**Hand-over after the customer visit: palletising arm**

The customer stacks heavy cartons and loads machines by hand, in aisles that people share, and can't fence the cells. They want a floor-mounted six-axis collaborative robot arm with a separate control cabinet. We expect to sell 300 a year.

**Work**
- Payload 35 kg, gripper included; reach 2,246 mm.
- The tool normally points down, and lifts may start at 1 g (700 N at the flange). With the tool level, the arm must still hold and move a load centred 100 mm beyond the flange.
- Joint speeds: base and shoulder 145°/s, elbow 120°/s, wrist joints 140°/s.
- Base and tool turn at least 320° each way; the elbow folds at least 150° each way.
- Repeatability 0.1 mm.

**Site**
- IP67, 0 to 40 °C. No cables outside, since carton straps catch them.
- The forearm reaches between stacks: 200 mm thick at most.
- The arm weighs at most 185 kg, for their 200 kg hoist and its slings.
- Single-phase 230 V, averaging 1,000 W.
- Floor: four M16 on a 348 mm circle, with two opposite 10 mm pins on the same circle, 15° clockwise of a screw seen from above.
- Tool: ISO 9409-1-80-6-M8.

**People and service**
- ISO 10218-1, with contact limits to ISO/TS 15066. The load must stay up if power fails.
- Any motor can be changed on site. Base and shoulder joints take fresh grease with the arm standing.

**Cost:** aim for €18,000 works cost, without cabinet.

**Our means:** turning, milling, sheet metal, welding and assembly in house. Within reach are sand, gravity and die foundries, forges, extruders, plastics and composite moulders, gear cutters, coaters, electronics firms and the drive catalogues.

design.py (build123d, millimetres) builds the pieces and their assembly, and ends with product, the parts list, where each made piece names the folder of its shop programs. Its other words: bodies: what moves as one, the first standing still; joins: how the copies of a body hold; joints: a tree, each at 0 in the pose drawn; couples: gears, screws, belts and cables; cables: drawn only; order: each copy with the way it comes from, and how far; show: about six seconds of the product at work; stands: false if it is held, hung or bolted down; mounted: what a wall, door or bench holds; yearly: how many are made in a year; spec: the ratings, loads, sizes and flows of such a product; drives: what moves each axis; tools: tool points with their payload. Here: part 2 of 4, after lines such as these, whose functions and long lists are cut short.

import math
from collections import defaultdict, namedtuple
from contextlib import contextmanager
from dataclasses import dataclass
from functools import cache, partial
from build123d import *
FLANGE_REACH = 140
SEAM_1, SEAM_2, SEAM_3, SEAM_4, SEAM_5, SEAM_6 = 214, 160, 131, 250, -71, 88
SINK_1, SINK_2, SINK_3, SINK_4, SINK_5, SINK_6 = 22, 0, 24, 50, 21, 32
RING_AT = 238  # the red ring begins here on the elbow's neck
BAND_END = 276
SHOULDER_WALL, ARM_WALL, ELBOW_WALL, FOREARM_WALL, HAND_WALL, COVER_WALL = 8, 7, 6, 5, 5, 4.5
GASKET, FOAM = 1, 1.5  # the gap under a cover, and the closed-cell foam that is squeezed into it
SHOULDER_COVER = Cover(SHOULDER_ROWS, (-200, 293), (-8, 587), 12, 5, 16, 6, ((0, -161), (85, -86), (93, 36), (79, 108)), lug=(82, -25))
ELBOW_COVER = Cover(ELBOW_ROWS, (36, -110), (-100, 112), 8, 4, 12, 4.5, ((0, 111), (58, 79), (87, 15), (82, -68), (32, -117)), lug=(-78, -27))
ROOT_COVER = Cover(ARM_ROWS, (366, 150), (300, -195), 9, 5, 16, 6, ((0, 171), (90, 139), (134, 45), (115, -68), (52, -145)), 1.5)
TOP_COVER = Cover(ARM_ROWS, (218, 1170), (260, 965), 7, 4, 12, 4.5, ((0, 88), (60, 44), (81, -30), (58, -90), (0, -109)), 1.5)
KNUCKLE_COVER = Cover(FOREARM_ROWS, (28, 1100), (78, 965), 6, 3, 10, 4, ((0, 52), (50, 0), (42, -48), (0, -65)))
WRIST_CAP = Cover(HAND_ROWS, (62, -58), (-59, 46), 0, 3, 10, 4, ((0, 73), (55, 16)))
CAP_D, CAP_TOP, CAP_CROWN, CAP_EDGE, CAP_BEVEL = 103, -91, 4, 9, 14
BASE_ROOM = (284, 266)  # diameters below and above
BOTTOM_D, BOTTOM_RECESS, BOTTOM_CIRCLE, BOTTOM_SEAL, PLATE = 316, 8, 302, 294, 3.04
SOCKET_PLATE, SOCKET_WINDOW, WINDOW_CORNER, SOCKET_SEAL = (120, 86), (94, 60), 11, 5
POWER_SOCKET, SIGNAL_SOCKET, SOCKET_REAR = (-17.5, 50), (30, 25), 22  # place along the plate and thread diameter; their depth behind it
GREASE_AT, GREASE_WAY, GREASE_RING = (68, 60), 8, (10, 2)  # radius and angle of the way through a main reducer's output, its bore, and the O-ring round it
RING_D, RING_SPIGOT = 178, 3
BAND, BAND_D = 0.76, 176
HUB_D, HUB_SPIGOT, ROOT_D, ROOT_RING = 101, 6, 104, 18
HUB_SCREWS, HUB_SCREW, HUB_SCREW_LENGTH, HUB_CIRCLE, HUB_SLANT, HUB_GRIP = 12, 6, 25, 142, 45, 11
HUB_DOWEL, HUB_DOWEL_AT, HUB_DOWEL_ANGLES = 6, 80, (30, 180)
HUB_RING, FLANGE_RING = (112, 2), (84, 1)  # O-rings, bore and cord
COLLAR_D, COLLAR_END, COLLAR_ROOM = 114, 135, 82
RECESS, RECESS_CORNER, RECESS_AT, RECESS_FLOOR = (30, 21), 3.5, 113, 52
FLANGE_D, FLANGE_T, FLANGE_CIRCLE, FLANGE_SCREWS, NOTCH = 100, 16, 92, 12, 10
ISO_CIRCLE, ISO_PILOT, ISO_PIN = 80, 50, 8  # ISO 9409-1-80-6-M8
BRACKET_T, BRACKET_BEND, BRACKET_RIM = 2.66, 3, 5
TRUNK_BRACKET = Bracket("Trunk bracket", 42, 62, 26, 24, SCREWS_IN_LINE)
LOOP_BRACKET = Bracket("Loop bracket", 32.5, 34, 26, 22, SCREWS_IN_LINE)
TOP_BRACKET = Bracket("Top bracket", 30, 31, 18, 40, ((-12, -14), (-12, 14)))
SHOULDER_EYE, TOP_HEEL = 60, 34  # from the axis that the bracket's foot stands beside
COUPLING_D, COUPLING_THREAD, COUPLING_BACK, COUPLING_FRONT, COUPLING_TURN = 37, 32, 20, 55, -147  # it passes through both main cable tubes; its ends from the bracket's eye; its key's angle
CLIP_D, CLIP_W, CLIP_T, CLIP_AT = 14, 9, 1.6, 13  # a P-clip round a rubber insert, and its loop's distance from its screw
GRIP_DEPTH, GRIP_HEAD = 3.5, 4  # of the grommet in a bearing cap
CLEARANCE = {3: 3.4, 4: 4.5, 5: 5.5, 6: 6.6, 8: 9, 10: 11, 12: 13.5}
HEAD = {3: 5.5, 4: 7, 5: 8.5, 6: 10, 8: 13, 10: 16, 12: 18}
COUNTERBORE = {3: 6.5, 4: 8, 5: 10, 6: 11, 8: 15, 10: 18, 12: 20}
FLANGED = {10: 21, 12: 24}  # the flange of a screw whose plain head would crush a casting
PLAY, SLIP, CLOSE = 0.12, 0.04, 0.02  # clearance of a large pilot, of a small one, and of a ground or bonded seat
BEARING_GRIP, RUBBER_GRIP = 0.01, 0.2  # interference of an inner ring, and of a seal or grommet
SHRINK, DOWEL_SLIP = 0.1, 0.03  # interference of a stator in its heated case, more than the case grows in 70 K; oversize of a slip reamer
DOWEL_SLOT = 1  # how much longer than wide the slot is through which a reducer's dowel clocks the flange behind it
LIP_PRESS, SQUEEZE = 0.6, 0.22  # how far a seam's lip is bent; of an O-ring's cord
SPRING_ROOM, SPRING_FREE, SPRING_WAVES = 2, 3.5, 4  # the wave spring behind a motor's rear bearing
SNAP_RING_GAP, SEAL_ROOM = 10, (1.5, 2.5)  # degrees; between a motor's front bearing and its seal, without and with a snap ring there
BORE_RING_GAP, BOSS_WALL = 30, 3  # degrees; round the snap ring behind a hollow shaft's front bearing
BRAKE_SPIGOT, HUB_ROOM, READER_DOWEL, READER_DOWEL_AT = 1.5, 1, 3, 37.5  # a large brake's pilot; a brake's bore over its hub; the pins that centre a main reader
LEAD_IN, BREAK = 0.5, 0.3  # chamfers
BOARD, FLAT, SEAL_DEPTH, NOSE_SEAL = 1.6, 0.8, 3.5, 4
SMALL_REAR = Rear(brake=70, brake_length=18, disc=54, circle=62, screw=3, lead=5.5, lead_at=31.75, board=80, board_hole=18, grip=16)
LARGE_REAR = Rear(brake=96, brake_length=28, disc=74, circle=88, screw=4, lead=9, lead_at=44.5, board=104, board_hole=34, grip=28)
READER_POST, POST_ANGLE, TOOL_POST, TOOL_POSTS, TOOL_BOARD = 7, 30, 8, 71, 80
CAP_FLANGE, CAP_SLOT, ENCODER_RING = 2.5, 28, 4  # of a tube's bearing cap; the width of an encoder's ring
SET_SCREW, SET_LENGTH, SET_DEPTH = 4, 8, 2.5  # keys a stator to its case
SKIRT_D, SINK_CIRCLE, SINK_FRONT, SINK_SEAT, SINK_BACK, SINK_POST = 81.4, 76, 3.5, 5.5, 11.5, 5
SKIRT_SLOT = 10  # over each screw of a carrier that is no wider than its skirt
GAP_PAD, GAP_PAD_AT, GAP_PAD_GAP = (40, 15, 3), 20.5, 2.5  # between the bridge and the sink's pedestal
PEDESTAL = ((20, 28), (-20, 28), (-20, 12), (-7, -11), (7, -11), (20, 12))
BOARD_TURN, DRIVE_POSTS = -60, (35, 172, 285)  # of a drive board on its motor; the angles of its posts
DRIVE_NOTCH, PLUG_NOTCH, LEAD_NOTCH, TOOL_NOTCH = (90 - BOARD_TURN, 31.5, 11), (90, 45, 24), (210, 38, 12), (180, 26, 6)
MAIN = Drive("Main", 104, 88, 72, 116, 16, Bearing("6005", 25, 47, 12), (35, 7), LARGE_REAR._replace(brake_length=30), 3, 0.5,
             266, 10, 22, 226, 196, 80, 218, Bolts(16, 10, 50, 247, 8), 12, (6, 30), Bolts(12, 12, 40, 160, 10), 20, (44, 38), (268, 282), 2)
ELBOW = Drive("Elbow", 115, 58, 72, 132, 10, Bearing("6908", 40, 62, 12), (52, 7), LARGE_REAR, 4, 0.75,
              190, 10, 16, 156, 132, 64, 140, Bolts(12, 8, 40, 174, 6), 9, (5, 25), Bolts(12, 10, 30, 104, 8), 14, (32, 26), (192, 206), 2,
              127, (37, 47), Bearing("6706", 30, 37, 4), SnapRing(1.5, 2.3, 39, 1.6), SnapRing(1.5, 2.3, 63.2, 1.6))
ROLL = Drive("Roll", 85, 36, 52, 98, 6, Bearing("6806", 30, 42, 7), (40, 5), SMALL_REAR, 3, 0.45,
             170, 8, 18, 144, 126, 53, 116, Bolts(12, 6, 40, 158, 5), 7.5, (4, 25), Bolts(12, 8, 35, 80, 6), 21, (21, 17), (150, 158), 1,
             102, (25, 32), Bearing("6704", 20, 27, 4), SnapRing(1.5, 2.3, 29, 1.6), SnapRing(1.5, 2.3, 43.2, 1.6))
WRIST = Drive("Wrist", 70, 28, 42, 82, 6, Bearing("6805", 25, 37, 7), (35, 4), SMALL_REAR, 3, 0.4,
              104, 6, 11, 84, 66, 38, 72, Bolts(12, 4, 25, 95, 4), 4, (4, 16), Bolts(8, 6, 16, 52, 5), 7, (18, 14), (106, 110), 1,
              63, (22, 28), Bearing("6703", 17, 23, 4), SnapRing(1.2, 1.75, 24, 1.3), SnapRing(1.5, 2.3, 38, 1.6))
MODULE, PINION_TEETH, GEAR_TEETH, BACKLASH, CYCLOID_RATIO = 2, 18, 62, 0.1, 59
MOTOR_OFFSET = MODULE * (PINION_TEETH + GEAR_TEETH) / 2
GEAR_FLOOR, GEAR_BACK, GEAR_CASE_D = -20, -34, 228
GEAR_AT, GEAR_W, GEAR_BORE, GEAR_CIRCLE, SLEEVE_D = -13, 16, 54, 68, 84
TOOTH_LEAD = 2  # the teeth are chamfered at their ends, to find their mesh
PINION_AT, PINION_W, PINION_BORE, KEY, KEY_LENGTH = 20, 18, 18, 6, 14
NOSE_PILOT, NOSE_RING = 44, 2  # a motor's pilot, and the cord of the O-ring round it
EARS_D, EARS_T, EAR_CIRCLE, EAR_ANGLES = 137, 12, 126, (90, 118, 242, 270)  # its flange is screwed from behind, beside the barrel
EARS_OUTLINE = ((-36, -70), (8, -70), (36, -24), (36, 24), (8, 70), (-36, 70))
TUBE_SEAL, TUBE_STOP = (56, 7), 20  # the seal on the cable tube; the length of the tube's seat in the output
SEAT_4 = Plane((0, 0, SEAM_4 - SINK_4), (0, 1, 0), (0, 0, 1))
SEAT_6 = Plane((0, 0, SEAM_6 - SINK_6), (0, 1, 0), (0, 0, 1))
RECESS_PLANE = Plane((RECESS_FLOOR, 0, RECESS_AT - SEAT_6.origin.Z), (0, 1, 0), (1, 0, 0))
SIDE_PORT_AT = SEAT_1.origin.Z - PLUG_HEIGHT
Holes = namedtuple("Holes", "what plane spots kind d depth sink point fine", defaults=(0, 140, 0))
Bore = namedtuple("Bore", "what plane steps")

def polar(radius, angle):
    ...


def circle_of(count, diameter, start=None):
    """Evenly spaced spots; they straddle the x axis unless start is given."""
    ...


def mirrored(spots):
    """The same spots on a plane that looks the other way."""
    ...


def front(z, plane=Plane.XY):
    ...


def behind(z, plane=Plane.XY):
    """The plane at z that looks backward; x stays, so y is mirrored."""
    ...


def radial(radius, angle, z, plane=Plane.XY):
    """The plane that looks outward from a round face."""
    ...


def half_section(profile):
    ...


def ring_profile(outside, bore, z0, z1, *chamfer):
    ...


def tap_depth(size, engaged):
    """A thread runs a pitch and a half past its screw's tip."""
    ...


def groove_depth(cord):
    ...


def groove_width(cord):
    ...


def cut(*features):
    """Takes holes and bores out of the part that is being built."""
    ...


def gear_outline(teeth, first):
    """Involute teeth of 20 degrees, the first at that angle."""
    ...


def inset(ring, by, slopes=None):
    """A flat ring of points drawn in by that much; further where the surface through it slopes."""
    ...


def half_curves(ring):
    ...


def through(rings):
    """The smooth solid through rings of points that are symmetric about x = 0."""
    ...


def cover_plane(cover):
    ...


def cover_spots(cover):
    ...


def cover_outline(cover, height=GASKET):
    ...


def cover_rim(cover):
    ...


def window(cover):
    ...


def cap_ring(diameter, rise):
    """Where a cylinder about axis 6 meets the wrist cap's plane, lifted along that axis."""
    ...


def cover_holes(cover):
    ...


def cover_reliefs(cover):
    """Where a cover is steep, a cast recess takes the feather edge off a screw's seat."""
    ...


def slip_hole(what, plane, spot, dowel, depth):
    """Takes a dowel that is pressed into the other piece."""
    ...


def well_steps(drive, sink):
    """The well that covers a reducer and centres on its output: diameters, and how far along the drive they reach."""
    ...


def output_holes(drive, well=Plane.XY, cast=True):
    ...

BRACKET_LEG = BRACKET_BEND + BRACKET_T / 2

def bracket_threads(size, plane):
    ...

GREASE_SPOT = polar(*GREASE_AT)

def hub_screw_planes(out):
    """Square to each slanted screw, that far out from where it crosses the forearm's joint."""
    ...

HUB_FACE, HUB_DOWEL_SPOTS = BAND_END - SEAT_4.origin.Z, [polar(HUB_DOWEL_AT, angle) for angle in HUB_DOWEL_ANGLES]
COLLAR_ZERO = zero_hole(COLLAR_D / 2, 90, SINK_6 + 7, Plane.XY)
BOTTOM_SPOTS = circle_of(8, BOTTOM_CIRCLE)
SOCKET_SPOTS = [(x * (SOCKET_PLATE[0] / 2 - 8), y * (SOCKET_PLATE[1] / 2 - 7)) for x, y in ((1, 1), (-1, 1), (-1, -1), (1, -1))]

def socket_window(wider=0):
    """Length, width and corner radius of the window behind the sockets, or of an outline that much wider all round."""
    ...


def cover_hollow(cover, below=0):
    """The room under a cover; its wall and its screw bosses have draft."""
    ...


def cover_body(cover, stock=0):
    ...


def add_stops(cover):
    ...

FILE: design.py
def cast_cover(cover):
    with BuildPart() as shell:
        add(cover_body(cover))
        add(cover_hollow(cover), mode=Mode.SUBTRACT)
        add_stops(cover)
        cut(*cover_holes(cover), *cover_reliefs(cover))
    return shell.part


def make_shoulder_cover():
    return cast_cover(SHOULDER_COVER)


def make_elbow_cover():
    return cast_cover(ELBOW_COVER)


def make_arm_root_cover():
    return cast_cover(ROOT_COVER)


def make_arm_top_cover():
    return cast_cover(TOP_COVER)


def make_knuckle_cover():
    return cast_cover(KNUCKLE_COVER)


CAP_AXIS = cover_plane(WRIST_CAP).location.inverse()


def cap_dome(wall=0):
    with BuildPart(mode=Mode.PRIVATE) as dome:
        with BuildSketch(Plane.XZ) as half:
            with BuildLine():
                top, radius = CAP_TOP + wall, CAP_D / 2 - wall
                TangentArc((0, top), (radius, top + CAP_CROWN), tangent=(1, 0))
                Polyline((radius, top + CAP_CROWN), (radius, 70), (0, 70), (0, top))
            make_face()
            fillet(half.vertices().group_by(Axis.X)[-1].sort_by(Axis.Y)[0], CAP_EDGE - wall)
        revolve()
    return CAP_AXIS * dome.part


def cap_body(stock=0):
    """A bevelled rim that follows the housing's slanted mouth, and the dome over the sixth drive."""
    up = Vector(0, 0, -1).transform(cover_plane(WRIST_CAP).forward_transform, is_direction=True)
    foot = [p + Vector(0, 0, GASKET) for p in cover_outline(WRIST_CAP)]
    edge = [p + up * 4 for p in foot]
    with BuildPart(mode=Mode.PRIVATE) as cap:
        add(cap_dome())
        split(bisect_by=front(GASKET + 1), keep=Keep.TOP)
        add(through([[p - up * (stock / up.Z) for p in foot], edge]))
        add(through([edge, cap_ring(CAP_D - 2, CAP_BEVEL)]))
    return cap.part


def cap_hollow(below=0):
    with BuildPart(mode=Mode.PRIVATE) as hollow:
        add(cap_dome(COVER_WALL))
        split(bisect_by=front(-below), keep=Keep.TOP)
    return hollow.part


def make_wrist_cap():
    with BuildPart() as cap:
        add(cap_body())
        add(cap_hollow(), mode=Mode.SUBTRACT)
        add_stops(WRIST_CAP)
        cut(*cover_holes(WRIST_CAP))
    return cap.part


# ================================================================ turned pieces
# A turned piece: its profile (diameter, z, chamfer), which runs once round the half section, and its holes.
Turned = namedtuple("Turned", "profile holes")
C = LEAD_IN


def turned(piece):
    with BuildPart() as part:
        revolve(half_section(piece.profile), Axis.Z)
        cut(*piece.holes)
    return part.part


CARRIER_ANGLES = (45, 135, 225, 315)


def carrier_spots(drive):
    return [polar((drive.stator + drive.barrel) / 4, angle) for angle in CARRIER_ANGLES]


def tie_spots(drive):
    return [polar(drive.mount.circle / 2, angle) for angle in (-90, 0, 90)]


def flange_holes(drive):
    bolts, top = drive.mount, front(drive.plate)
    return [Holes("drive screws", top, circle_of(bolts.count, bolts.circle), "drill", CLEARANCE[bolts.size], drive.plate + 0.5),
            Holes("reducer screws", top, tie_spots(drive), "tap", drive.tie[0], drive.plate + 2.5)]


def stator_screw(d):
    """Its point stands in a groove of the stator, and holds it even in a case that is too hot."""
    return Holes("stator screw", radial(d.barrel / 2, 180, d.stator_at - d.stack / 2), [(0, 0)], "tap", SET_SCREW, (d.barrel - d.stator) / 2 + 1.5)


EAR_HOLES = Holes("motor screws", front(0), [polar(EAR_CIRCLE / 2, angle) for angle in EAR_ANGLES], "drill", CLEARANCE[5], EARS_T + 0.5)


def winding_room(d):
    """The recess before the stator's end turns: from the stator's shoulder in to the boss round the front bearing, and from z to z."""
    return d.stator - 4, d.bearing.outside + 2 * BOSS_WALL, d.stator_at, -d.nose


def bore_groove(d):
    """Its diameter, from z to z. The snap ring in it holds the front bearing in its case when the wave generator pushes backward."""
    flank = -d.nose - d.bore_ring.thickness
    return d.bore_ring.groove, flank, flank + d.bore_ring.groove_width


def motor_case(d):
    """Carries the front bearing, the shaft seal and the stator, which is shrunk in."""
    bearing, seal = d.bearing, d.shaft_seal[0]
    if d.spline:
        top, holes = d.plate + 2, flange_holes(d)
        outside = [(d.pilot - SLIP, top, C), (d.pilot - SLIP, d.plate), (d.flange, d.plate, C), (d.flange, 0, C), (d.barrel - PLAY, 0), (d.barrel - PLAY, -9), (d.barrel - 0.6, -10), (d.barrel - 0.6, d.tail, C)]
    else:
        top, holes = 8, [EAR_HOLES]
        outside = [(NOSE_PILOT - SLIP, top, C), (NOSE_PILOT - SLIP, 0), (EARS_D, 0, C), (EARS_D, -EARS_T, C), (d.barrel, -EARS_T), (d.barrel, d.tail, C)]
    seat, ledge = bearing.outside + CLOSE, winding_room(d)[0]
    floor = [(seat, d.stator_at, C)] if d.bore_ring else [(ledge, d.stator_at), (ledge, -d.nose), (seat, -d.nose, C)]
    inside = [(d.stator_seat, d.tail, C), (d.stator_seat, d.stator_at), *floor, (seat, d.bearing_face),
              (seal - 2, d.bearing_face), (seal - 2, d.seal_at), (seal, d.seal_at), (seal, top, C)]
    return Turned(outside + inside, [*holes, stator_screw(d), Holes("carrier screws", behind(d.tail), carrier_spots(d), "tap", d.screw, tap_depth(d.screw, carrier_screw(d) - bearing.width))])


def carrier_screw(d):
    return {7: 12, 12: 20}[d.bearing.width]


def post_spots(diameter, start=POST_ANGLE):
    return circle_of(3, diameter, start)


def brake_spots(d):
    return circle_of(3, d.rear.circle)


def motor_earth(d):
    return Holes("earth screw", behind(d.back), [polar(52.5, EARTH_ANGLE)], "tap", 4, 8)


def carrier_holes(d):
    return Holes("carrier screws", behind(d.back), carrier_spots(d), "drill", CLEARANCE[d.screw], d.bearing.width + 0.5)


SINK_SPOTS = circle_of(3, SINK_CIRCLE)


def rear_carrier(d):
    """Closes the motor case. The rear bearing's outer ring slides in it against a wave spring, and keeps the front bearing on its shoulder.
    A large brake's spigot enters its bore. A small carrier has a skirt, which centres brake, reader and cap, and leads the bridge's heat to the case."""
    bearing, top, seat, skirt_end = d.bearing, d.tail + 2, d.bearing.outside + CLOSE, d.reader_back - SINK_SEAT
    floor, rim, bore = d.rear_seat - bearing.width - SPRING_ROOM, d.barrel - 0.6, d.rear.brake + SLIP
    outside = [(bearing.outside + 8, d.rear_seat, C), (bearing.outside + 8, top), (d.stator_seat - SLIP, top, C), (d.stator_seat - SLIP, d.tail), (rim, d.tail, C)]
    inside = [(d.carrier_bore, d.back, BREAK), (d.carrier_bore, floor), (seat, floor), (seat, d.rear_seat, C)]
    through = [carrier_holes(d), Holes("brake screws", behind(d.back), brake_spots(d), "tap", d.rear.screw, bearing.width + 4),
               Holes("motor leads", behind(d.back), [(0, d.rear.lead_at)], "drill", d.rear.lead, bearing.width + 2.5)]
    if d.mains:
        return Turned([*outside, (rim, d.back, C), *inside], [*through, motor_earth(d)])
    stepped = rim > SKIRT_D + 1
    skirt = [*[(rim, d.back, C), (SKIRT_D, d.back)] * stepped, (SKIRT_D, skirt_end, BREAK), (bore, skirt_end, BREAK), (bore, d.back)]
    return Turned([*outside, *skirt, *inside], [*(holes._replace(plane=front(top), spots=mirrored(holes.spots), depth=holes.depth + 2 * (k == 0)) for k, holes in enumerate(through)),
                                                Holes("cap screws", behind(skirt_end), SINK_SPOTS, "tap", 3, tap_depth(3, 6))])


PLUG_SPOT, EARTH_ANGLE = (-16, 42), 75  # the screw of a large motor's plug, and where its earth tag lies


def shaft_profile(d):
    size, seat = d.bearing.bore, d.bearing.bore + BEARING_GRIP
    rear_seat, rotor_at = d.rear_seat, d.stator_at - 4
    if d.spline:
        bore, track, end = round(d.shank + 1.5), d.nose_seal[0], d.cup + NOSE_SEAL
        nose = [(bore, end), (track, end, C), (track, d.wave[1]), (size - 1, d.wave[1], C), (size - 1, d.wave[0]), (seat, d.wave[0], BREAK)]
    else:
        end = PINION_AT + PINION_W - 0.5
        bore, nose = 0, [(0, end), (PINION_BORE - CLOSE, end, C), (PINION_BORE - CLOSE, PINION_AT), (seat, PINION_AT, 1)]
    return [*nose, (seat, -d.nose), (size + 3, -d.nose), (size + 3, -d.nose - 2), (size + 7, -d.nose - 2), (size + 7, rotor_at), (size + 3 - SLIP, rotor_at), (size + 3 - SLIP, rear_seat, BREAK),
            (seat, rear_seat), (seat, d.back - 1, BREAK), (size - 1, d.back - 1), (size - 1, d.brake_end - 2, BREAK), (size - 2 - SLIP, d.brake_end - 2), (size - 2 - SLIP, d.brake_end - 6, BREAK), (bore, d.brake_end - 6)]


def shaft_flats(d):
    """The flats that turn the brake's hub and the wave generator, from z to z."""
    return [(d.brake_end - 7, d.back - 1)] + [(d.wave[0], d.wave[1] + 1)] * bool(d.spline)


KEY_AT, KEY_DEPTH = PINION_AT + PINION_W / 2, 3.5
SHAFT_THREAD = Holes("pinion screw", front(PINION_AT + PINION_W - 0.5), [(0, 0)], "tap", 6, 15)


def flat_height(d):
    return (d.bearing.bore - 1) / 2 - FLAT


def ring_groove(d):
    """Its diameter, from z to z. The snap ring in it holds a hollow shaft's front bearing when the wave generator pushes backward."""
    flank = d.bearing_face + d.snap_ring.thickness
    return d.snap_ring.groove, flank - d.snap_ring.groove_width, flank


def motor_shaft(d):
    with BuildPart() as shaft:
        revolve(half_section(shaft_profile(d)), Axis.Z)
        if d.snap_ring:
            revolve(half_section(ring_profile(d.bearing.outside, *ring_groove(d))), Axis.Z, mode=Mode.SUBTRACT)
        for z0, z1 in shaft_flats(d):
            with Locations((flat_height(d), 0, z0)):
                Box(5, 30, z1 - z0, align=(Align.MIN, Align.CENTER, Align.MIN), mode=Mode.SUBTRACT)
        if not d.spline:
            with BuildSketch(Plane.YZ.offset(PINION_BORE / 2 - KEY_DEPTH)):
                with Locations((0, KEY_AT)):
                    SlotOverall(KEY_LENGTH, KEY - CLOSE, rotation=90)  # grips a DIN 6885 key
            extrude(amount=KEY, mode=Mode.SUBTRACT)
            cut(SHAFT_THREAD)
    return shaft.part


def joint_ring_at(d):
    return d.reader_back - 1 if d.spline else GEAR_BACK - 3


def tube_bearing_at(d):
    return joint_ring_at(d) - ENCODER_RING - 0.5


def cable_tube(d):
    """Bonded into the output, up to its collar; shields the harness, and carries the joint encoder's ring. On axes 3 to 6 a bearing holds it beside that ring."""
    (size, bore), ring = d.tube, joint_ring_at(d)
    if d.spline:
        seat = [(size + 8, d.face, BREAK), (size + 8, d.face - 3), (size - SLIP, d.face - 3), (size - SLIP, d.face - 11), (d.shank, d.face - 12)]
        end = tube_bearing_at(d) - d.tube_bearing.width - 0.5
    else:
        stop, end = d.face - TUBE_STOP, ring - ENCODER_RING - 1
        seat = [(size - SLIP, d.face, C), (size - SLIP, stop), (size + 3, stop), (size + 3, stop - 3, BREAK), (d.shank, stop - 3)]
    return Turned([(bore, d.face, 0.8), *seat, (d.shank, ring), (d.ring_bore - CLOSE, ring), (d.ring_bore - CLOSE, end, BREAK), (bore, end, 0.4)], [])


def reader_tips(d):
    return d.rear.circle + 8


def cap_bore(d):
    """From the grommet's seat, past the cable tube's bearing, to the room of the joint encoder's ring."""
    bearing, seat = d.tube_bearing, tube_bearing_at(d)
    end = seat - bearing.width - 1
    return [(d.rear.grip, d.neck_end, BREAK), (d.rear.grip, end), (bearing.outside - 2, end), (bearing.outside - 2, seat - bearing.width),
            (bearing.outside + CLOSE, seat - bearing.width), (bearing.outside + CLOSE, seat - 0.5, BREAK), (d.bearing.bore + 13, seat - 0.5)]


def bearing_cap(d):
    """Carries the cable tube's rear bearing and the harness's grommet, and centres the encoders' reader by a rim round the reader's arms."""
    face, cup, neck = d.reader_back, d.bearing.bore + 13, d.rear.grip + 4
    rim, pilot, end = reader_tips(d) + 4, reader_tips(d) + SLIP, tube_bearing_at(d) - d.tube_bearing.width - 3
    outside = [(rim, face + 1.5, BREAK), (rim, face - CAP_FLANGE, BREAK), (cup + 4, face - CAP_FLANGE), (cup + 4, end, C), (neck, end), (neck, d.neck_end, BREAK)]
    return Turned([*outside, *cap_bore(d), (cup, face), (pilot, face), (pilot, face + 1.5, BREAK)],
                  [Holes("board posts", front(face), post_spots(d.rear.circle, -POST_ANGLE), "drill", CLEARANCE[3], CAP_FLANGE + 0.5)])


def cap_slot_at(d):
    """The centre of the round end of each slot that the leads pass through."""
    return d.bearing.bore / 2 + 9 + CAP_SLOT / 2


def slotted_cap(d):
    with BuildPart() as cap:
        add(turned(bearing_cap(d)))
        with BuildSketch(front(d.reader_at)):
            with PolarLocations(cap_slot_at(d) + 20, 3, POST_ANGLE):
                SlotCenterToCenter(40, CAP_SLOT)
        extrude(amount=-BOARD - CAP_FLANGE, mode=Mode.SUBTRACT)
    return cap.part


def board_plane(d, z):
    """At z on a drive, looking backward, and turned like its board."""
    return Plane(behind(z).location * Rot(0, 0, BOARD_TURN * (not d.mains)))


def board_posts(d):
    return post_spots(d.rear.circle) if d.mains else [polar(d.rear.circle / 2, angle) for angle in DRIVE_POSTS]


def sink_holes(d):
    return Holes("cap screws", behind(d.reader_back - SINK_BACK), SINK_SPOTS, "drill", CLEARANCE[3], SINK_BACK - SINK_FRONT + 0.5)


def sink_blank(d):
    face, spigot = d.reader_back, d.rear.brake
    outside = [(spigot, face - SINK_FRONT, C), (spigot, face - SINK_SEAT), (SKIRT_D, face - SINK_SEAT, BREAK), (SKIRT_D, d.neck_end)]
    return Turned([*outside, *cap_bore(d), (d.bearing.bore + 13, face - SINK_FRONT, BREAK)],
                  [sink_holes(d), Holes("board posts", board_plane(d, face - SINK_BACK), board_posts(d), "tap", 3, SINK_BACK - SINK_FRONT + 2)])


def notch_outline(notch):
    angle, centre, width = notch
    with BuildSketch(mode=Mode.PRIVATE) as slot:
        with PolarLocations(centre + 10, 1, angle):
            SlotCenterToCenter(20, width)
    return slot.face()


def sink_cap(d):
    """Closes the carrier's skirt, and carries the cable tube's rear bearing, the harness's grommet and the drive board, whose bridge lies on its pedestal."""
    back = board_plane(d, d.reader_back - SINK_BACK)
    with BuildPart() as cap:
        revolve(half_section(sink_blank(d).profile), Axis.Z)
        with BuildSketch(back):
            Circle(SKIRT_D)
            Polygon(*PEDESTAL, align=None, mode=Mode.SUBTRACT)
        extrude(amount=SINK_POST, mode=Mode.SUBTRACT)
        with BuildSketch(back):
            add(notch_outline(DRIVE_NOTCH))
        extrude(amount=-SINK_BACK, mode=Mode.SUBTRACT)
        cut(*sink_blank(d).holes)
    return cap.part


SHOULDER_BRACKET = Plane((-SHOULDER_EYE - BRACKET_LEG, 0, GEAR_BACK), (1, 0, 0), (0, 0, -1))  # its heel on the gear case of axis 2
READ_HEAD_SPOTS = [(-40, -10), (-40, 10)]
SIDE_PORT = Holes("grease port", radial(GEAR_CASE_D / 2, 0, SIDE_PORT_AT), [(0, 0)], "tap", 6, 8)
MOTOR_THREADS = Holes("motor screws", behind(GEAR_BACK), [(MOTOR_OFFSET + x, y) for x, y in EAR_HOLES.spots], "tap", 5, tap_depth(5, 20 - EARS_T))
MOTOR_PILOT = Bore("motor pilot", Plane((MOTOR_OFFSET, 0, GEAR_BACK), (1, 0, 0), (0, 0, -1)),
                   [(NOSE_PILOT + 2 * groove_width(NOSE_RING), groove_depth(NOSE_RING), False), (NOSE_PILOT, GEAR_FLOOR - GEAR_BACK + 1, True)])
GEAR_CASE = Turned(
    [(MAIN.pilot, MAIN.plate, C), (MAIN.flange, MAIN.plate, C), (MAIN.flange, 0, C), (GEAR_CASE_D - PLAY, 0), (GEAR_CASE_D - PLAY, GEAR_BACK, 1), (MAIN.tube[0] + 4, GEAR_BACK, C),
     (MAIN.tube[0] + 4, GEAR_FLOOR - TUBE_SEAL[1]), (TUBE_SEAL[0], GEAR_FLOOR - TUBE_SEAL[1]), (TUBE_SEAL[0], GEAR_FLOOR, C), (MAIN.pilot, GEAR_FLOOR)],
    [*flange_holes(MAIN), MOTOR_THREADS, MOTOR_PILOT, Holes("read head screws", behind(GEAR_BACK), READ_HEAD_SPOTS, "tap", 3, 7), bracket_threads(TRUNK_BRACKET, SHOULDER_BRACKET), SIDE_PORT])

GEAR_SCREWS = Holes("gear screws", behind(GEAR_AT), circle_of(6, GEAR_CIRCLE), "drill", CLEARANCE[6], GEAR_W + 0.5)


def gear_blank(teeth, bore, z, width):
    tip = MODULE * (teeth + 2)
    return [(bore, z + width, C), (tip, z + width, TOOTH_LEAD), (tip, z, TOOTH_LEAD), (bore, z, C)]


def spur_gear(teeth, bore, z, width, first=0):
    with BuildPart(mode=Mode.PRIVATE) as gear:
        extrude(gear_outline(teeth, first).translate((0, 0, z)), width, dir=(0, 0, 1))
        revolve(half_section([(0, z + width), (bore + 2 * C, z + width), (bore, z + width - C), (bore, z + C), (bore + 2 * C, z), (0, z)]), Axis.Z, mode=Mode.SUBTRACT)
        tip = MODULE * (teeth + 2)
        for end, inward in ((z, 1), (z + width, -1)):
            revolve(half_section([(tip - 2 * TOOTH_LEAD, end), (tip + 2, end), (tip + 2, end + inward * (TOOTH_LEAD + 1))]), Axis.Z, mode=Mode.SUBTRACT)
    return gear.part

def make_centre_gear():
    with BuildPart() as gear:
        add(spur_gear(GEAR_TEETH, GEAR_BORE, GEAR_AT, GEAR_W, 180 / GEAR_TEETH))
        cut(GEAR_SCREWS)
    return gear.part


KEYWAY = PINION_BORE / 2 + 2.8


def make_pinion():
    with BuildPart() as pinion:
        add(spur_gear(PINION_TEETH, PINION_BORE, PINION_AT, PINION_W))
        with Locations((0, 0, PINION_AT)):
            Box(KEYWAY, KEY + CLOSE, PINION_W, align=(Align.MIN, Align.CENTER, Align.MIN), mode=Mode.SUBTRACT)
    return pinion.part


def well_profile(drive, sink):
    """A turned link's inside, from the deck's centre hole out to its mouth."""
    steps = well_steps(drive, sink)
    profile = [(drive.tube[0], drive.face + drive.deck, C), (drive.tube[0], drive.face)]
    for (d, z), (_, mouth) in zip(steps[::-1], steps[-2::-1] + [(0, sink + drive.gap)]):
        profile += [(d, z), (d, mouth, BREAK)]
    return profile


HUB_BACK, HUB_RIM = ROLL.face + ROLL.deck, BAND_D - 2 * BAND - SLIP
HUB_SEATS = [Plane(SEAT_4.location.inverse() * plane.location) for plane in hub_screw_planes(HUB_GRIP)]
HUB_PIN = Holes("forearm dowels", front(HUB_FACE), HUB_DOWEL_SPOTS, "ream", HUB_DOWEL, 2 * HUB_DOWEL - ROLL.dowel_out)
FOREARM_HUB = Turned(
    [*well_profile(ROLL, SINK_4), (HUB_RIM, SINK_4 + ROLL.gap, BREAK), (HUB_RIM, HUB_FACE, BREAK), (HUB_D, HUB_FACE), (HUB_D, HUB_BACK, 1)],
    [*output_holes(ROLL, cast=False), HUB_PIN, *(Holes("screw seat", seat, [(0, 0)], "flat", COUNTERBORE[HUB_SCREW], 18) for seat in HUB_SEATS),
     *(Holes("forearm screw", seat, [(0, 0)], "drill", CLEARANCE[HUB_SCREW], HUB_GRIP + 4) for seat in HUB_SEATS)])
# The red ring closes the elbow's neck over the reducer's screws, and is the track of the seam's seal; it is set in sealant, and lifts for service
RING_BORE, RING_PILOT = ROLL.body + 3, ROLL.flange + 1 - PLAY
RED_RING = Turned([(RING_BORE, SEAM_4, C), (RING_D, SEAM_4, C), (RING_D, RING_AT, C), (RING_PILOT, RING_AT), (RING_PILOT, RING_AT - RING_SPIGOT, C), (RING_BORE, RING_AT - RING_SPIGOT, C)], [])

FLANGE_FACE = FLANGE_REACH - SEAT_6.origin.Z
FLANGE_BACK, COLLAR_FACE, WEB = FLANGE_FACE - FLANGE_T, COLLAR_END - SEAT_6.origin.Z, WRIST.face + WRIST.deck
FLANGE_SPOTS, NOTCH_FLOOR = circle_of(FLANGE_SCREWS, FLANGE_CIRCLE), FLANGE_FACE - 4.5
FLANGE_DOWEL = Holes("flange dowel", front(FLANGE_BACK), [(-FLANGE_CIRCLE / 2, 0)], "ream", 4, 6)
TOOL_SOCKET = Holes("tool socket", RECESS_PLANE, [(0, 0)], "tap", 8, RECESS_FLOOR - COLLAR_ROOM / 2 + 3.5, fine=1)
COLLAR = Turned(
    [*well_profile(WRIST, SINK_6)[:-1], (WRIST.seam_seal[1], SINK_6 + WRIST.gap), (COLLAR_D, SINK_6 + WRIST.gap), (COLLAR_D, COLLAR_FACE, 1), (FLANGE_D, COLLAR_FACE, C), (FLANGE_D, FLANGE_BACK), (COLLAR_ROOM, FLANGE_BACK), (COLLAR_ROOM, WEB)],
    [*output_holes(WRIST, cast=False), Holes("board posts", front(WEB), post_spots(TOOL_POSTS, 180), "tap", 3, 7),
     Holes("flange screws", front(FLANGE_BACK), FLANGE_SPOTS, "tap", 4, 10), FLANGE_DOWEL, TOOL_SOCKET, COLLAR_ZERO])
TOOL_FLANGE = Turned(
    [(0, FLANGE_FACE - 6), (ISO_PILOT, FLANGE_FACE - 6), (ISO_PILOT, FLANGE_FACE, C), (FLANGE_D - PLAY, FLANGE_FACE, C), (FLANGE_D - PLAY, FLANGE_BACK, C), (0, FLANGE_BACK)],
    [Holes("tool screws", front(FLANGE_FACE), circle_of(6, ISO_CIRCLE), "tap", 8, 10), Holes("tool pin", front(FLANGE_FACE), [(ISO_CIRCLE / 2, 0)], "ream", ISO_PIN, 9),
     Holes("flange screws", front(NOTCH_FLOOR), FLANGE_SPOTS, "drill", CLEARANCE[4], NOTCH_FLOOR - FLANGE_BACK + 0.5), slip_hole("flange dowel", behind(FLANGE_BACK), *FLANGE_DOWEL.spots, FLANGE_DOWEL.d, 6.2)])


def face_groove(bore, cord):
    """An O-ring's groove: mean diameter, width, depth."""
    return bore - 0.4 + groove_width(cord), groove_width(cord), groove_depth(cord)


FLANGE_GROOVE, HUB_GROOVE = face_groove(*FLANGE_RING), face_groove(*HUB_RING)


def make_collar():
    mean, width, depth = FLANGE_GROOVE
    with BuildPart() as collar:
        add(turned(COLLAR))
        revolve(half_section(ring_profile(mean + width, mean - width, FLANGE_BACK - depth, FLANGE_BACK)), Axis.Z, mode=Mode.SUBTRACT)
        with BuildSketch(RECESS_PLANE):
            RectangleRounded(*RECESS, RECESS_CORNER)
        extrude(amount=10, mode=Mode.SUBTRACT)
    return collar.part


def make_tool_flange():
    with BuildPart() as flange:
        add(turned(TOOL_FLANGE))
        with BuildSketch(front(NOTCH_FLOOR)):
            with PolarLocations(FLANGE_CIRCLE / 2 + 5, FLANGE_SCREWS, 180 / FLANGE_SCREWS):
                SlotCenterToCenter(10, NOTCH)
        extrude(amount=10, mode=Mode.SUBTRACT)
    return flange.part


def slotted(piece, d):
    """A case behind a reducer: the pilot centres it; the dowel passes through a radial slot, and only clocks it."""
    with BuildPart() as case:
        add(turned(piece))
        with BuildSketch():
            with Locations((-d.mount.circle / 2, 0)):
                SlotCenterToCenter(DOWEL_SLOT, d.mount.dowel + DOWEL_SLIP)
        extrude(amount=d.plate, mode=Mode.SUBTRACT)
    return case.part


def hollow_motor_case(d):
    """A strain-wave drive's case: the front bearing's seat runs on into a boss, which is grooved for a snap ring."""
    groove, *flanks = bore_groove(d)
    with BuildPart() as case:
        add(slotted(motor_case(d), d))
        revolve(half_section(ring_profile(*winding_room(d))), Axis.Z, mode=Mode.SUBTRACT)
        revolve(half_section(ring_profile(groove, d.bearing.bore, *flanks)), Axis.Z, mode=Mode.SUBTRACT)
    return case.part


def make_gear_case():
    return slotted(GEAR_CASE, MAIN)


def make_forearm_hub():
    mean, width, depth = HUB_GROOVE
    with BuildPart() as hub:
        add(turned(FOREARM_HUB))
        revolve(half_section(ring_profile(mean + width, mean - width, HUB_FACE - depth, HUB_FACE)), Axis.Z, mode=Mode.SUBTRACT)
    return hub.part


def make_red_ring():
    return turned(RED_RING)


def make_main_motor_case():
    with BuildPart() as case:
        add(turned(motor_case(MAIN)))
        with BuildSketch():
            Circle(EARS_D)
            Polygon(*EARS_OUTLINE, align=None, mode=Mode.SUBTRACT)
        extrude(amount=-EARS_T - 1, mode=Mode.SUBTRACT)
    return case.part


def make_main_rear_carrier():
    return turned(rear_carrier(MAIN))


def make_main_motor_shaft():
    return motor_shaft(MAIN)


def make_main_cable_tube():
    return turned(cable_tube(MAIN))


def make_elbow_motor_case():
    return hollow_motor_case(ELBOW)


def make_elbow_rear_carrier():
    return turned(rear_carrier(ELBOW))


def make_elbow_motor_shaft():
    return motor_shaft(ELBOW)


def make_elbow_cable_tube():
    return turned(cable_tube(ELBOW))


def make_elbow_bearing_cap():
    return slotted_cap(ELBOW)


def make_roll_motor_case():
    return hollow_motor_case(ROLL)


def make_roll_rear_carrier():
    return turned(rear_carrier(ROLL))


def make_roll_motor_shaft():
    return motor_shaft(ROLL)


def make_roll_cable_tube():
    return turned(cable_tube(ROLL))


def make_roll_bearing_cap():
    return sink_cap(ROLL)


def make_wrist_motor_case():
    return hollow_motor_case(WRIST)


def make_wrist_rear_carrier():
    with BuildPart() as carrier:
        add(turned(rear_carrier(WRIST)))
        with BuildSketch(behind(WRIST.back)):
            with PolarLocations(SKIRT_D / 2, len(CARRIER_ANGLES), CARRIER_ANGLES[0]):
                Rectangle(SKIRT_D - WRIST.rear.circle, SKIRT_SLOT)
        extrude(amount=WRIST.back - WRIST.reader_back + SINK_SEAT, mode=Mode.SUBTRACT)
    return carrier.part


def make_wrist_motor_shaft():
    return motor_shaft(WRIST)


def make_wrist_cable_tube():
    return turned(cable_tube(WRIST))


def make_wrist_bearing_cap():
    return sink_cap(WRIST)


# ================================================================ cut pieces and boards
def plate(outline, thickness):
    with BuildPart() as flat:
        extrude(outline, thickness, dir=(0, 0, 1))
    return flat.part


def gasket_outline(cover):
    with BuildSketch() as gasket:
        add(Face(Wire(half_curves(inset(cover_rim(cover), 0.3)))))
        add(window(cover), mode=Mode.SUBTRACT)
        with Locations(*cover_spots(cover)):
            Circle(HEAD[cover.screw] / 2 + 0.25, mode=Mode.SUBTRACT)
    return gasket.face()


def make_shoulder_gasket():
    return plate(gasket_outline(SHOULDER_COVER), FOAM)


def make_elbow_gasket():
    return plate(gasket_outline(ELBOW_COVER), FOAM)


def make_arm_root_gasket():
    return plate(gasket_outline(ROOT_COVER), FOAM)


def make_arm_top_gasket():
    return plate(gasket_outline(TOP_COVER), FOAM)


def make_knuckle_gasket():
    return plate(gasket_outline(KNUCKLE_COVER), FOAM)


def make_wrist_gasket():
    return plate(gasket_outline(WRIST_CAP), FOAM)


def make_bottom_gasket():
    with BuildSketch() as gasket:
        Circle(BOTTOM_SEAL / 2 - 0.3)
        Circle(BASE_ROOM[0] / 2, mode=Mode.SUBTRACT)
    return plate(gasket.face(), FOAM)


def make_bottom_plate():
    with BuildSketch() as bottom:
        Circle(BOTTOM_D / 2)
        with Locations(*BOTTOM_SPOTS):
            Circle(CLEARANCE[5] / 2, mode=Mode.SUBTRACT)
    return plate(bottom.face(), PLATE)


def make_socket_gasket():
    with BuildSketch() as gasket:
        RectangleRounded(*socket_window(SOCKET_SEAL - 0.3))
        RectangleRounded(*socket_window(), mode=Mode.SUBTRACT)
    return plate(gasket.face(), FOAM)


def make_socket_plate():
    with BuildSketch() as panel:
        RectangleRounded(*SOCKET_PLATE, 5)
        with Locations(*SOCKET_SPOTS):
            Circle(CLEARANCE[5] / 2, mode=Mode.SUBTRACT)
        for x, d in (POWER_SOCKET, SIGNAL_SOCKET):
            with Locations((x, 0)):
                Circle(d / 2 + 0.25, mode=Mode.SUBTRACT)
    return plate(panel.face(), PLATE)


BAND_SEAM = 0.4  # degrees left open between the strip's ends


def make_band():
    with BuildPart() as band:
        revolve(half_section(ring_profile(BAND_D, BAND_D - 2 * BAND, SEAM_4 + ROLL.gap, BAND_END)).rotate(Axis.Z, 90 + BAND_SEAM / 2), Axis.Z, 360 - BAND_SEAM)
    return band.part


def bent_bracket(size):
    with BuildPart() as bracket:
        with BuildSketch(Plane.XZ) as side:
            Polygon((-size.foot, 0), (BRACKET_T + BRACKET_BEND, 0), (BRACKET_T + BRACKET_BEND, size.eye_at), (BRACKET_BEND, size.eye_at), (BRACKET_BEND, BRACKET_T), (-size.foot, BRACKET_T), align=None)
            fillet(side.vertices().sort_by_distance((BRACKET_BEND, BRACKET_T))[0], BRACKET_BEND)
            fillet(side.vertices().sort_by_distance((BRACKET_T + BRACKET_BEND, 0))[0], BRACKET_BEND + BRACKET_T)
        extrude(amount=size.width / 2, both=True)
        with BuildSketch(Plane.YZ.offset(BRACKET_BEND)):
            with Locations((0, size.eye_at)):
                Circle(size.eye / 2 + BRACKET_RIM)
        extrude(amount=BRACKET_T)
        with Locations(*size.spots):
            Hole(CLEARANCE[4] / 2)
        with Locations(Plane.YZ.location * Pos(0, size.eye_at)):
            Hole(size.eye / 2)
    return bracket.part


def make_top_bracket():
    return bent_bracket(TOP_BRACKET)


def make_loop_bracket():
    return bent_bracket(LOOP_BRACKET)


def make_trunk_bracket():
    return bent_bracket(TRUNK_BRACKET)


def board_outline(diameter, hole, posts, *notches):
    with BuildSketch() as board:
        Circle(diameter / 2)
        Circle(hole / 2, mode=Mode.SUBTRACT)
        with Locations(*posts):
            Circle(1.6, mode=Mode.SUBTRACT)
        add([notch_outline(notch) for notch in notches], mode=Mode.SUBTRACT)
    return board.face()


TOOL_SPOTS = post_spots(TOOL_POSTS, 0)


def make_drive_board():
    return plate(board_outline(SMALL_REAR.board, SMALL_REAR.board_hole, board_posts(WRIST), DRIVE_NOTCH), BOARD)


def make_interface_board():
    return plate(board_outline(LARGE_REAR.board, LARGE_REAR.board_hole, board_posts(MAIN), PLUG_NOTCH, LEAD_NOTCH), BOARD)


def make_tool_board():
    return plate(board_outline(TOOL_BOARD, SMALL_REAR.board_hole, TOOL_SPOTS, TOOL_NOTCH), BOARD)


# ================================================================ bought parts, to their catalogue sizes
def plain(profile):
    return turned(Turned(profile, []))


def socket_screw(size, length):
    """ISO 4762."""
    key = {3: 2.5, 4: 3, 5: 4, 6: 5, 8: 6, 10: 8, 12: 10}[size]
    with BuildPart() as screw:
        revolve(half_section([(0, size), (HEAD[size], size, 0.08 * size), (HEAD[size], 0), (size, 0), (size, -length, 0.1 * size), (0, -length)]), Axis.Z)
        with BuildSketch(front(size)):
            RegularPolygon(key / 2, 6, major_radius=False)
        extrude(amount=-0.55 * size, mode=Mode.SUBTRACT)
    return screw.part


def flanged_screw(size, length):
    with BuildPart() as screw:
        add(socket_screw(size, length))
        revolve(half_section([(size, 0), (FLANGED[size], 0), (FLANGED[size], 0.15 * size), (size, 0.3 * size)]), Axis.Z)
    return screw.part


def set_screw(size, length):
    """ISO 4026."""
    with BuildPart() as screw:
        revolve(half_section([(0, 0), (size, 0, 0.1 * size), (size, -length, 0.1 * size), (0, -length)]), Axis.Z)
        with BuildSketch():
            RegularPolygon(size / 4, 6, major_radius=False)
        extrude(amount=-size / 3, mode=Mode.SUBTRACT)
    return screw.part


def button_screw(size, length):
    """ISO 7380."""
    with BuildPart() as screw:
        revolve(half_section([(0, 0.55 * size), (0.8 * size, 0.55 * size), (1.7 * size, 0.22 * size), (1.9 * size, 0.08 * size), (1.9 * size, 0), (size, 0), (size, -length, 0.1 * size), (0, -length)]), Axis.Z)
        with BuildSketch(front(0.55 * size)):
            RegularPolygon(0.3 * size, 6, major_radius=False)
        extrude(amount=-0.3 * size, mode=Mode.SUBTRACT)
    return screw.part


def grease_plug():
    with BuildPart() as plug:
        revolve(half_section([(0, 4), (17, 4, C), (17, 0), (12, 0), (12, -10, 1), (0, -10)]), Axis.Z)
        with BuildSketch(front(4)):
            RegularPolygon(3, 6, major_radius=False)
        extrude(amount=-7, mode=Mode.SUBTRACT)
    return plug.part


def dowel(size, length):
    return plain([(0, 0), (size, 0, 0.1 * size), (size, length, 0.1 * size), (0, length)])


def post_thread(length):
    return min(6, length - 1)


def post(length, stud):
    """A hexagon spacer, with a stud below and a thread above."""
    with BuildPart() as spacer:
        with BuildSketch():
            RegularPolygon(2.75, 6, major_radius=False)
        extrude(amount=length)
        Cylinder(1.5, stud, align=(Align.CENTER, Align.CENTER, Align.MAX))
        with Locations((0, 0, length)):
            Hole(1.5, post_thread(length))
    return spacer.part


def bearing_ring(bearing, outer):
    """The outer ring is drawn with its seals and its balls, whose ridge runs in the inner ring's track."""
    _, bore, outside, width = bearing
    land = 0.32 * (outside - bore)
    size = bore + land + 0.1 * outer
    track = [(size, 0.3 * width), (size - 0.4 * land, 0.5 * width), (size, 0.7 * width)]
    if not outer:
        return plain([(bore, 0, BREAK), (size, 0), *track, (size, width), (bore, width, BREAK)])
    race = outside - land
    return plain([(size, 0.3), (race, 0.3), (race, 0), (outside, 0, BREAK), (outside, width, BREAK), (race, width), (race, width - 0.3), (size, width - 0.3), *track[::-1]])


def spring_size(d):
    return round(d.bearing.outside - 0.6, 1), round(d.race - 0.6, 1)


def wave_spring(d):
    """One open turn, drawn a tenth into the ring and the floor that it presses on."""
    swing, span = (SPRING_ROOM + 0.2 - d.spring) / 2, 356
    angles = [span * k / (12 * SPRING_WAVES) for k in range(12 * SPRING_WAVES + 1)]
    edges = [Edge.make_spline([Vector(*polar(size / 2, a), swing * (1 + math.sin(math.radians(SPRING_WAVES * a))) - 0.1) for a in angles], parameters=angles) for size in spring_size(d)]
    with BuildPart() as spring:
        add(Solid.extrude(Face.make_surface_from_curves(*edges), Vector(0, 0, d.spring)))
    return spring.part


def snap_ring(size):
    """As it grips the floor of its groove."""
    with BuildPart() as ring:
        revolve(half_section(ring_profile(size.groove + 2 * size.wall, size.groove, 0, size.thickness)), Axis.Z, 360 - SNAP_RING_GAP)
    return ring.part


def bore_ring(size):
    """As it springs out against the floor of its groove."""
    with BuildPart() as ring:
        revolve(half_section(ring_profile(size.groove, size.groove - 2 * size.wall, -size.thickness, 0)), Axis.Z, 360 - BORE_RING_GAP)
    return ring.part


def gap_pad():
    with BuildPart() as pad:
        Box(*GAP_PAD)
    return pad.part


def lip_seal(shaft, outside, width):
    return plain([(outside + RUBBER_GRIP, 0), (outside + RUBBER_GRIP, width), (outside - 2, width), (outside - 2, 1.2), (shaft + 3, 1.2), (shaft + 2, width - 1), (shaft - 0.2, width - 1.5), (shaft + 1, 0)])


def seam_seal(d):
    """A face seal in the mouth of a well; its lip bears on the link before."""
    (inner, outer), top = d.seam_seal, d.gap + SEAL_DEPTH
    heel = [(inner, top - 2.5), (inner, top), (outer + RUBBER_GRIP, top), (outer + RUBBER_GRIP, top - 2.5), (inner + 2.5, top - 2.5)]
    return plain([*heel, (outer, 0.6), (outer, -LIP_PRESS), (outer - 1.5, -LIP_PRESS)])


def o_ring_size(d):
    return d.pilot + 6, 2


def o_ring(bore, cord):
    with BuildPart() as ring:
        Torus((bore + cord) / 2, cord / 2)
    return ring.part


def stator(d):
    z0, z1, bore = d.stator_at, d.stator_at - d.stack, d.rotor + 1
    with BuildPart() as stack:
        revolve(half_section([(bore + 3, z0), (d.stator, z0, BREAK), (d.stator, z1 + 4), (d.stator - 4, z1 + 4), (d.stator - 4, z1, 1), (bore + 3, z1, 1), (bore + 3, z1 + 4), (bore, z1 + 4), (bore, z0 - 4), (bore + 3, z0 - 4)]), Axis.Z)
        with Locations((-d.stator / 2, 0, (z0 + z1) / 2)):
            Box(2 * SET_DEPTH, SET_SCREW + SLIP, d.stack, mode=Mode.SUBTRACT)
    return stack.part


def rotor(d):
    return plain(ring_profile(d.rotor, d.bearing.bore + 3, d.stator_at - 4, d.stator_at - d.stack + 4, BREAK))


def flatted(d, profile):
    """A hub whose bore has the shaft's flat."""
    z0, z1 = min(corner[1] for corner in profile), max(corner[1] for corner in profile)
    with BuildPart() as hub:
        revolve(half_section(profile), Axis.Z)
        with BuildSketch(front(z0)):
            Circle((d.bearing.bore - 1 + SLIP) / 2)
            split(bisect_by=Plane.YZ.offset(flat_height(d) + SLIP / 2), keep=Keep.BOTTOM)
        extrude(amount=z1 - z0, mode=Mode.SUBTRACT)
        for z in (z0, z1):
            with Locations((0, 0, z)):
                Cylinder((d.bearing.bore - 1) / 2 + BREAK, 2 * BREAK, mode=Mode.SUBTRACT)
    return hub.part


def brake_body(d):
    """Its back has threads for the encoders' posts, and its rim a notch for the motor's leads."""
    hub, disc, z, pilot, top = d.bearing.bore + 5 + HUB_ROOM, d.rear.disc + 1, d.back - 4, d.carrier_bore - SLIP, d.back + BRAKE_SPIGOT
    face = [(hub, top), (pilot, top, BREAK), (pilot, d.back)] if d.mains else [(hub, d.back)]
    with BuildPart() as brake:
        revolve(half_section([*face, (d.rear.brake, d.back, C), (d.rear.brake, d.brake_end, C), (hub, d.brake_end), (hub, z - 3.2), (disc, z - 3.2), (disc, z + 0.2), (hub, z + 0.2)]), Axis.Z)
        with BuildSketch(behind(d.back)):
            with Locations((0, d.rear.lead_at + 5)):
                SlotCenterToCenter(10, d.rear.lead + 1, rotation=90)
        extrude(amount=d.rear.brake_length, mode=Mode.SUBTRACT)
        cut(brake_holes(d), brake_threads(d), *[READER_PINS] * (d is MAIN))
    return brake.part


READER_PINS = Holes("reader dowels", behind(MAIN.brake_end), post_spots(2 * READER_DOWEL_AT)[:2], "drill", READER_DOWEL, 6)


def brake_holes(d):
    return Holes("brake screws", behind(d.brake_end), brake_spots(d), "drill", CLEARANCE[d.rear.screw], d.rear.brake_length + 0.5)


def brake_threads(d):
    return Holes("posts", behind(d.brake_end), post_spots(d.rear.circle) + [PLUG_SPOT] * d.mains, "tap", 3, 8)


def brake_disc(d):
    hub, disc, z = d.bearing.bore + 5, d.rear.disc, d.back - 4
    return flatted(d, [(0, d.back - 1), (hub, d.back - 1), (hub, z), (disc, z), (disc, z - 3), (hub, z - 3), (hub, z - 8), (0, z - 8)])


def motor_ring(d):
    return plain(ring_profile(d.bearing.bore + 11, d.bearing.bore - 2, d.brake_end - 2 - ENCODER_RING, d.brake_end - 2, BREAK))


def joint_ring(d):
    return plain(ring_profile(d.bearing.bore + 11 if d.spline else 60, d.ring_bore, joint_ring_at(d) - ENCODER_RING, joint_ring_at(d), BREAK))


def reader_radius(d):
    return 35 if d.mains else 29


def encoder_reader(d):
    """Beside the motor's ring stands its pulse-wire sensor, which counts the turns without any supply."""
    with BuildPart() as reader:
        with BuildSketch(behind(d.reader_at)):
            Circle(reader_radius(d))
            with PolarLocations(d.rear.circle / 2, 3, POST_ANGLE):
                Rectangle(d.rear.circle / 2, 9)
            Circle(reader_tips(d) / 2, mode=Mode.INTERSECT)
            Circle(d.bearing.bore / 2 - 2, mode=Mode.SUBTRACT)
            with Locations(*post_spots(d.rear.circle)):
                Circle(1.6, mode=Mode.SUBTRACT)
            if d is MAIN:
                with Locations(*READER_PINS.spots):
                    Circle((READER_DOWEL + DOWEL_SLIP) / 2, mode=Mode.SUBTRACT)
        extrude(amount=BOARD)
        with Locations((d.bearing.bore / 2 + 9, 0, d.reader_at + 2)):
            Box(4, 13, 4)
    return reader.part


READ_HEAD = Holes("read head screws", behind(GEAR_BACK - 10), READ_HEAD_SPOTS, "drill", CLEARANCE[3], 10.5)


def read_head():
    with BuildPart() as head:
        with Locations((-38.5, 0, GEAR_BACK - 5)):
            Box(16, 30, 10)
        cut(READ_HEAD)
    return head.part


PLUG_H = 22


def motor_plug():
    """A keyed four-pole plug and socket, on the brake's back over the motor's leads. The heat sensor's lead passes through its foot."""
    with BuildPart() as plug:
        with Locations((0, 47)):
            Box(20, 13, PLUG_H, align=(Align.CENTER, Align.CENTER, Align.MIN))
        with Locations((PLUG_SPOT[0] + 2, PLUG_SPOT[1] + 1)):
            Box(13, 9, 3, align=(Align.CENTER, Align.CENTER, Align.MIN))
        with Locations((0, 54, PLUG_H - 7)):
            Box(6, 2, 10)
        with Locations(PLUG_SPOT):
            Hole(CLEARANCE[3] / 2)
    return plug.part


def race(d, grow):
    """The output bearing's track, between the reducer's case and its output."""
    z, deep = d.face - 5 - d.length / 5, d.length / 10
    return [(d.output + grow, z - deep), (d.output + grow + 2 * deep, z), (d.output + grow, z + deep)]


def sleeve_race(d, grow):
    """The track on which a cycloidal reducer's input runs."""
    z = d.face / 2
    return [(SLEEVE_D + grow, z - 4), (SLEEVE_D + grow + 8, z), (SLEEVE_D + grow, z + 4)]


def reducer_case(d):
    bolts, rim, (ring, cord) = d.mount, d.plate + d.rim, o_ring_size(d)
    groove = [(ring - 0.8, d.plate), (ring - 0.8, d.plate + groove_depth(cord)), (ring + 2 * cord + 1.4, d.plate + groove_depth(cord)), (ring + 2 * cord + 1.4, d.plate)]
    if d.spline:
        inside = [(d.output + 0.1, d.wave[1] + 1), (d.spline + 0.4, d.wave[1] + 1), (d.spline + 0.4, d.plate + 2.5), (d.pilot, d.plate + 2.5), (d.pilot, d.plate, BREAK)]
    else:
        inside = [(d.output + 0.1, d.plate + 10), (d.pilot - 10, d.plate + 10), (d.pilot - 10, d.plate - 3), (d.pilot - PLAY, d.plate - 3, C), (d.pilot - PLAY, d.plate)]
    profile = [*groove, (d.flange, d.plate, C), (d.flange, rim, C), (d.body, rim), (d.body, d.pilot_at - 1.5, C), (d.output + 0.1, d.pilot_at - 1.5), *race(d, 0.1)[::-1], *inside]
    return turned(Turned(profile, [mount_holes(d), tie_holes(d), Holes("drive dowel", behind(d.plate), [(-bolts.circle / 2, 0)], "drill", bolts.dowel, d.dowel_length - d.dowel_in - d.plate + 0.2)]))


def mount_holes(d):
    return Holes("drive screws", front(d.plate + d.rim), circle_of(d.mount.count, d.mount.circle), "drill", CLEARANCE[d.mount.size], d.rim + 0.5)


def tie_holes(d):
    return mount_holes(d)._replace(what="reducer screws", spots=tie_spots(d), d=CLEARANCE[d.tie[0]])


def output_threads(d):
    return Holes("output screws", front(d.face), circle_of(d.out.count, d.out.circle), "tap", d.out.size, d.out.length - d.deck + 1)


def reducer_output(d):
    tube = d.tube[0]
    if d.spline:
        inside = [(d.output - SLIP, d.wave[1] + 2), (d.spline, d.wave[1] + 2), (d.spline, d.wave[0]), (d.spline - 2.4, d.wave[0]), (d.spline - 2.4, d.cup),
                  (d.nose_seal[1], d.cup, BREAK), (d.nose_seal[1], d.cup + NOSE_SEAL), (d.nose_seal[0] + 2, d.cup + NOSE_SEAL), (d.nose_seal[0] + 2, d.cup + NOSE_SEAL + 1), (tube, d.cup + NOSE_SEAL + 1)]
    else:
        inside = [(d.output - SLIP, d.plate + 10), (SLEEVE_D + 0.1, d.plate + 10), *sleeve_race(d, 0.1), (SLEEVE_D + 0.1, d.face - TUBE_STOP), (tube, d.face - TUBE_STOP)]
    mouth = [(tube, d.face - 3, BREAK), (tube + 8.4, d.face - 3), (tube + 8.4, d.face)] if d.spline else [(tube, d.face)]
    profile = [*mouth, (d.output - PLAY, d.face, C), (d.output - PLAY, d.pilot_at - 1), (d.output - SLIP, d.pilot_at - 1), *race(d, -SLIP)[::-1], *inside]
    grease = Holes("grease way", front(d.face), [GREASE_SPOT], "drill", GREASE_WAY, d.length)
    return turned(Turned(profile, [output_threads(d), Holes("output dowel", front(d.face), [(-d.out.circle / 2, 0)], "drill", d.out.dowel, 2 * d.out.dowel - d.dowel_out), *[grease] * (not d.spline)]))


SLEEVE_THREADS = Holes("gear screws", behind(GEAR_AT + GEAR_W), GEAR_SCREWS.spots, "tap", 6, 11)


def reducer_input(d):
    if d.spline:
        (z0, z1), cam, hub = d.wave, d.spline - 2.5, d.bearing.bore + 8
        return flatted(d, [(0, z0), (cam, z0), (cam, z1), (cam - 14, z1), (cam - 14, z0 + 5), (hub, z0 + 5), (hub, z1), (0, z1)])
    z, bore = GEAR_AT + GEAR_W, d.tube[0] + 4
    return turned(Turned([(bore, z - 4), (GEAR_BORE - SLIP, z - 4, C), (GEAR_BORE - SLIP, z), (SLEEVE_D, z), *sleeve_race(d, 0), (SLEEVE_D, d.face - TUBE_STOP - 0.1), (bore, d.face - TUBE_STOP - 0.1)], [SLEEVE_THREADS]))


def parallel_key():
    with BuildPart() as key:
        with BuildSketch(Plane.YZ.offset(PINION_BORE / 2 - KEY_DEPTH)):
            with Locations((0, KEY_AT)):
                SlotOverall(KEY_LENGTH, KEY, rotation=90)
        extrude(amount=KEY)
    return key.part


def panel_socket(thread, collar, out, inside, pins):
    """A round socket with a hexagon collar; the panel's face is z = 0."""
    with BuildPart() as socket:
        with BuildSketch():
            RegularPolygon(collar / 2, 6, major_radius=False, rotation=30)
        extrude(amount=out / 4)
        revolve(half_section([(0, -inside), (thread, -inside, C), (thread, out, C), (0.8 * thread, out), (0.8 * thread, out / 2), (0, out / 2)]), Axis.Z)
        with Locations((0, 0, out / 2)):
            with PolarLocations(0.28 * thread, pins):
                Cylinder(0.4 * thread / pins, out / 3, align=(Align.CENTER, Align.CENTER, Align.MIN))
    return socket.part


def socket_nut(thread):
    with BuildPart() as nut:
        with BuildSketch():
            Circle(thread / 2 + 3.5)
            Circle(thread / 2, mode=Mode.SUBTRACT)
        extrude(amount=-5)
    return nut.part


def clamp_grommet(profile, lanes):
    """A split rubber insert that grips each cable in a hole of its own."""
    with BuildPart() as insert:
        revolve(half_section(profile), Axis.Z)
        for u, v, d in lanes.values():
            with Locations((u, v)):
                Hole(d / 2)
    return insert.part


def grommet(bracket, lanes):
    """Without lanes it only guides the bundle, and lets it twist and slide."""
    z = BRACKET_T / 2
    half = [(0 if lanes else bracket.eye - 4, z + 2), (bracket.eye + 4, z + 2, C), (bracket.eye + 4, z), (bracket.eye + RUBBER_GRIP, z)]
    return clamp_grommet(half + [(d, -z, *more) for d, z, *more in half[::-1]], lanes)

def cap_grommet(d, lanes):
    """Pushed into a bearing cap through the board's hole, up to its head. Without lanes it only lines the hole, and lets the cable twist on through."""
    size, bore = d.rear.grip, 0 if lanes else d.rear.grip - 4
    return clamp_grommet([(bore, -GRIP_HEAD), (size + 1.4, -GRIP_HEAD), (size + 1.4, 0), (size + RUBBER_GRIP, 0), (size + RUBBER_GRIP, GRIP_DEPTH, BREAK), (bore, GRIP_DEPTH)], lanes)


def coupling():
    """A bayonet plug in its panel socket; the gland at each end grips the cables."""
    z, body = -BRACKET_T / 2, COUPLING_THREAD - 2
    return plain([(0, -COUPLING_BACK), (body, -COUPLING_BACK, 1), (body, z - 3), (COUPLING_D, z - 3), (COUPLING_D, z), (COUPLING_THREAD, z), (COUPLING_THREAD, 12, C), (body, 12), (body, COUPLING_FRONT, 1), (0, COUPLING_FRONT)])


def harness_gland(d, lanes):
    """Sits in a deck's cable hole; its flange lies on z = 0. Without lanes it only lines the hole, and lets the cables twist on through."""
    hole, bore = d.tube[0], 0 if lanes else d.tube[0] - 3
    return clamp_grommet([(bore, 1.5), (hole + 4, 1.5), (hole + 4, 0), (hole + RUBBER_GRIP, 0), (hole + RUBBER_GRIP, -6, C), (bore, -6)], lanes)


CLIP_LOOP = Plane((0, CLIP_AT, CLIP_D / 2 + CLIP_T), (0, 1, 0), (1, 0, 0))


def cable_clip(lanes):
    """Its rubber insert grips each cable in a hole of its own."""
    with BuildPart() as clip:
        with BuildSketch(CLIP_LOOP):
            Circle(CLIP_D / 2 + CLIP_T)
            with Locations((-1, -CLIP_D / 2 - CLIP_T)):
                Rectangle(CLIP_AT + 3, CLIP_T, align=(Align.MAX, Align.MIN))
            for u, v, d in lanes.values():
                with Locations((u, v)):
                    Circle(d / 2, mode=Mode.SUBTRACT)
        extrude(amount=CLIP_W / 2, both=True)
        with Locations((0, 0, CLIP_T)):
            Hole(CLEARANCE[3] / 2, CLIP_T)
    return clip.part


TAG, LOCK_WASHER, TAG_BARREL = 1, 0.7, 6


def tag_reach(size):
    return size + 2.5


def earth_tag(size):
    """A ring terminal whose barrel is bent up beside the screw's head."""
    with BuildPart() as tag:
        with BuildSketch():
            Circle(size)
            Rectangle(tag_reach(size), 1.3 * size, align=(Align.MIN, Align.CENTER))
            Circle(size / 2 + 0.2, mode=Mode.SUBTRACT)
        extrude(amount=TAG)
        with BuildSketch():
            with Locations((tag_reach(size), 0)):
                SlotOverall(1.3 * size, 4, rotation=90)
        extrude(amount=TAG_BARREL)
    return tag.part


def lead_bush(d):
    return plain(ring_profile(d.rear.lead + RUBBER_GRIP, d.rear.lead - 1.3, d.back, d.tail + 2))


# ================================================================ list of pieces
SILVER, GREY = "#c6c7cc paint", "#a6a8b3 paint"
CAST, BAR = "aluminium A356", "aluminium 6061-T6"
shapes, pieces = {}, {}


def made(name, shape, material, finish):
    shapes[name], pieces[name] = shape, {"folder": name.lower().replace(" ", "_"), "material": material, "finish": finish}
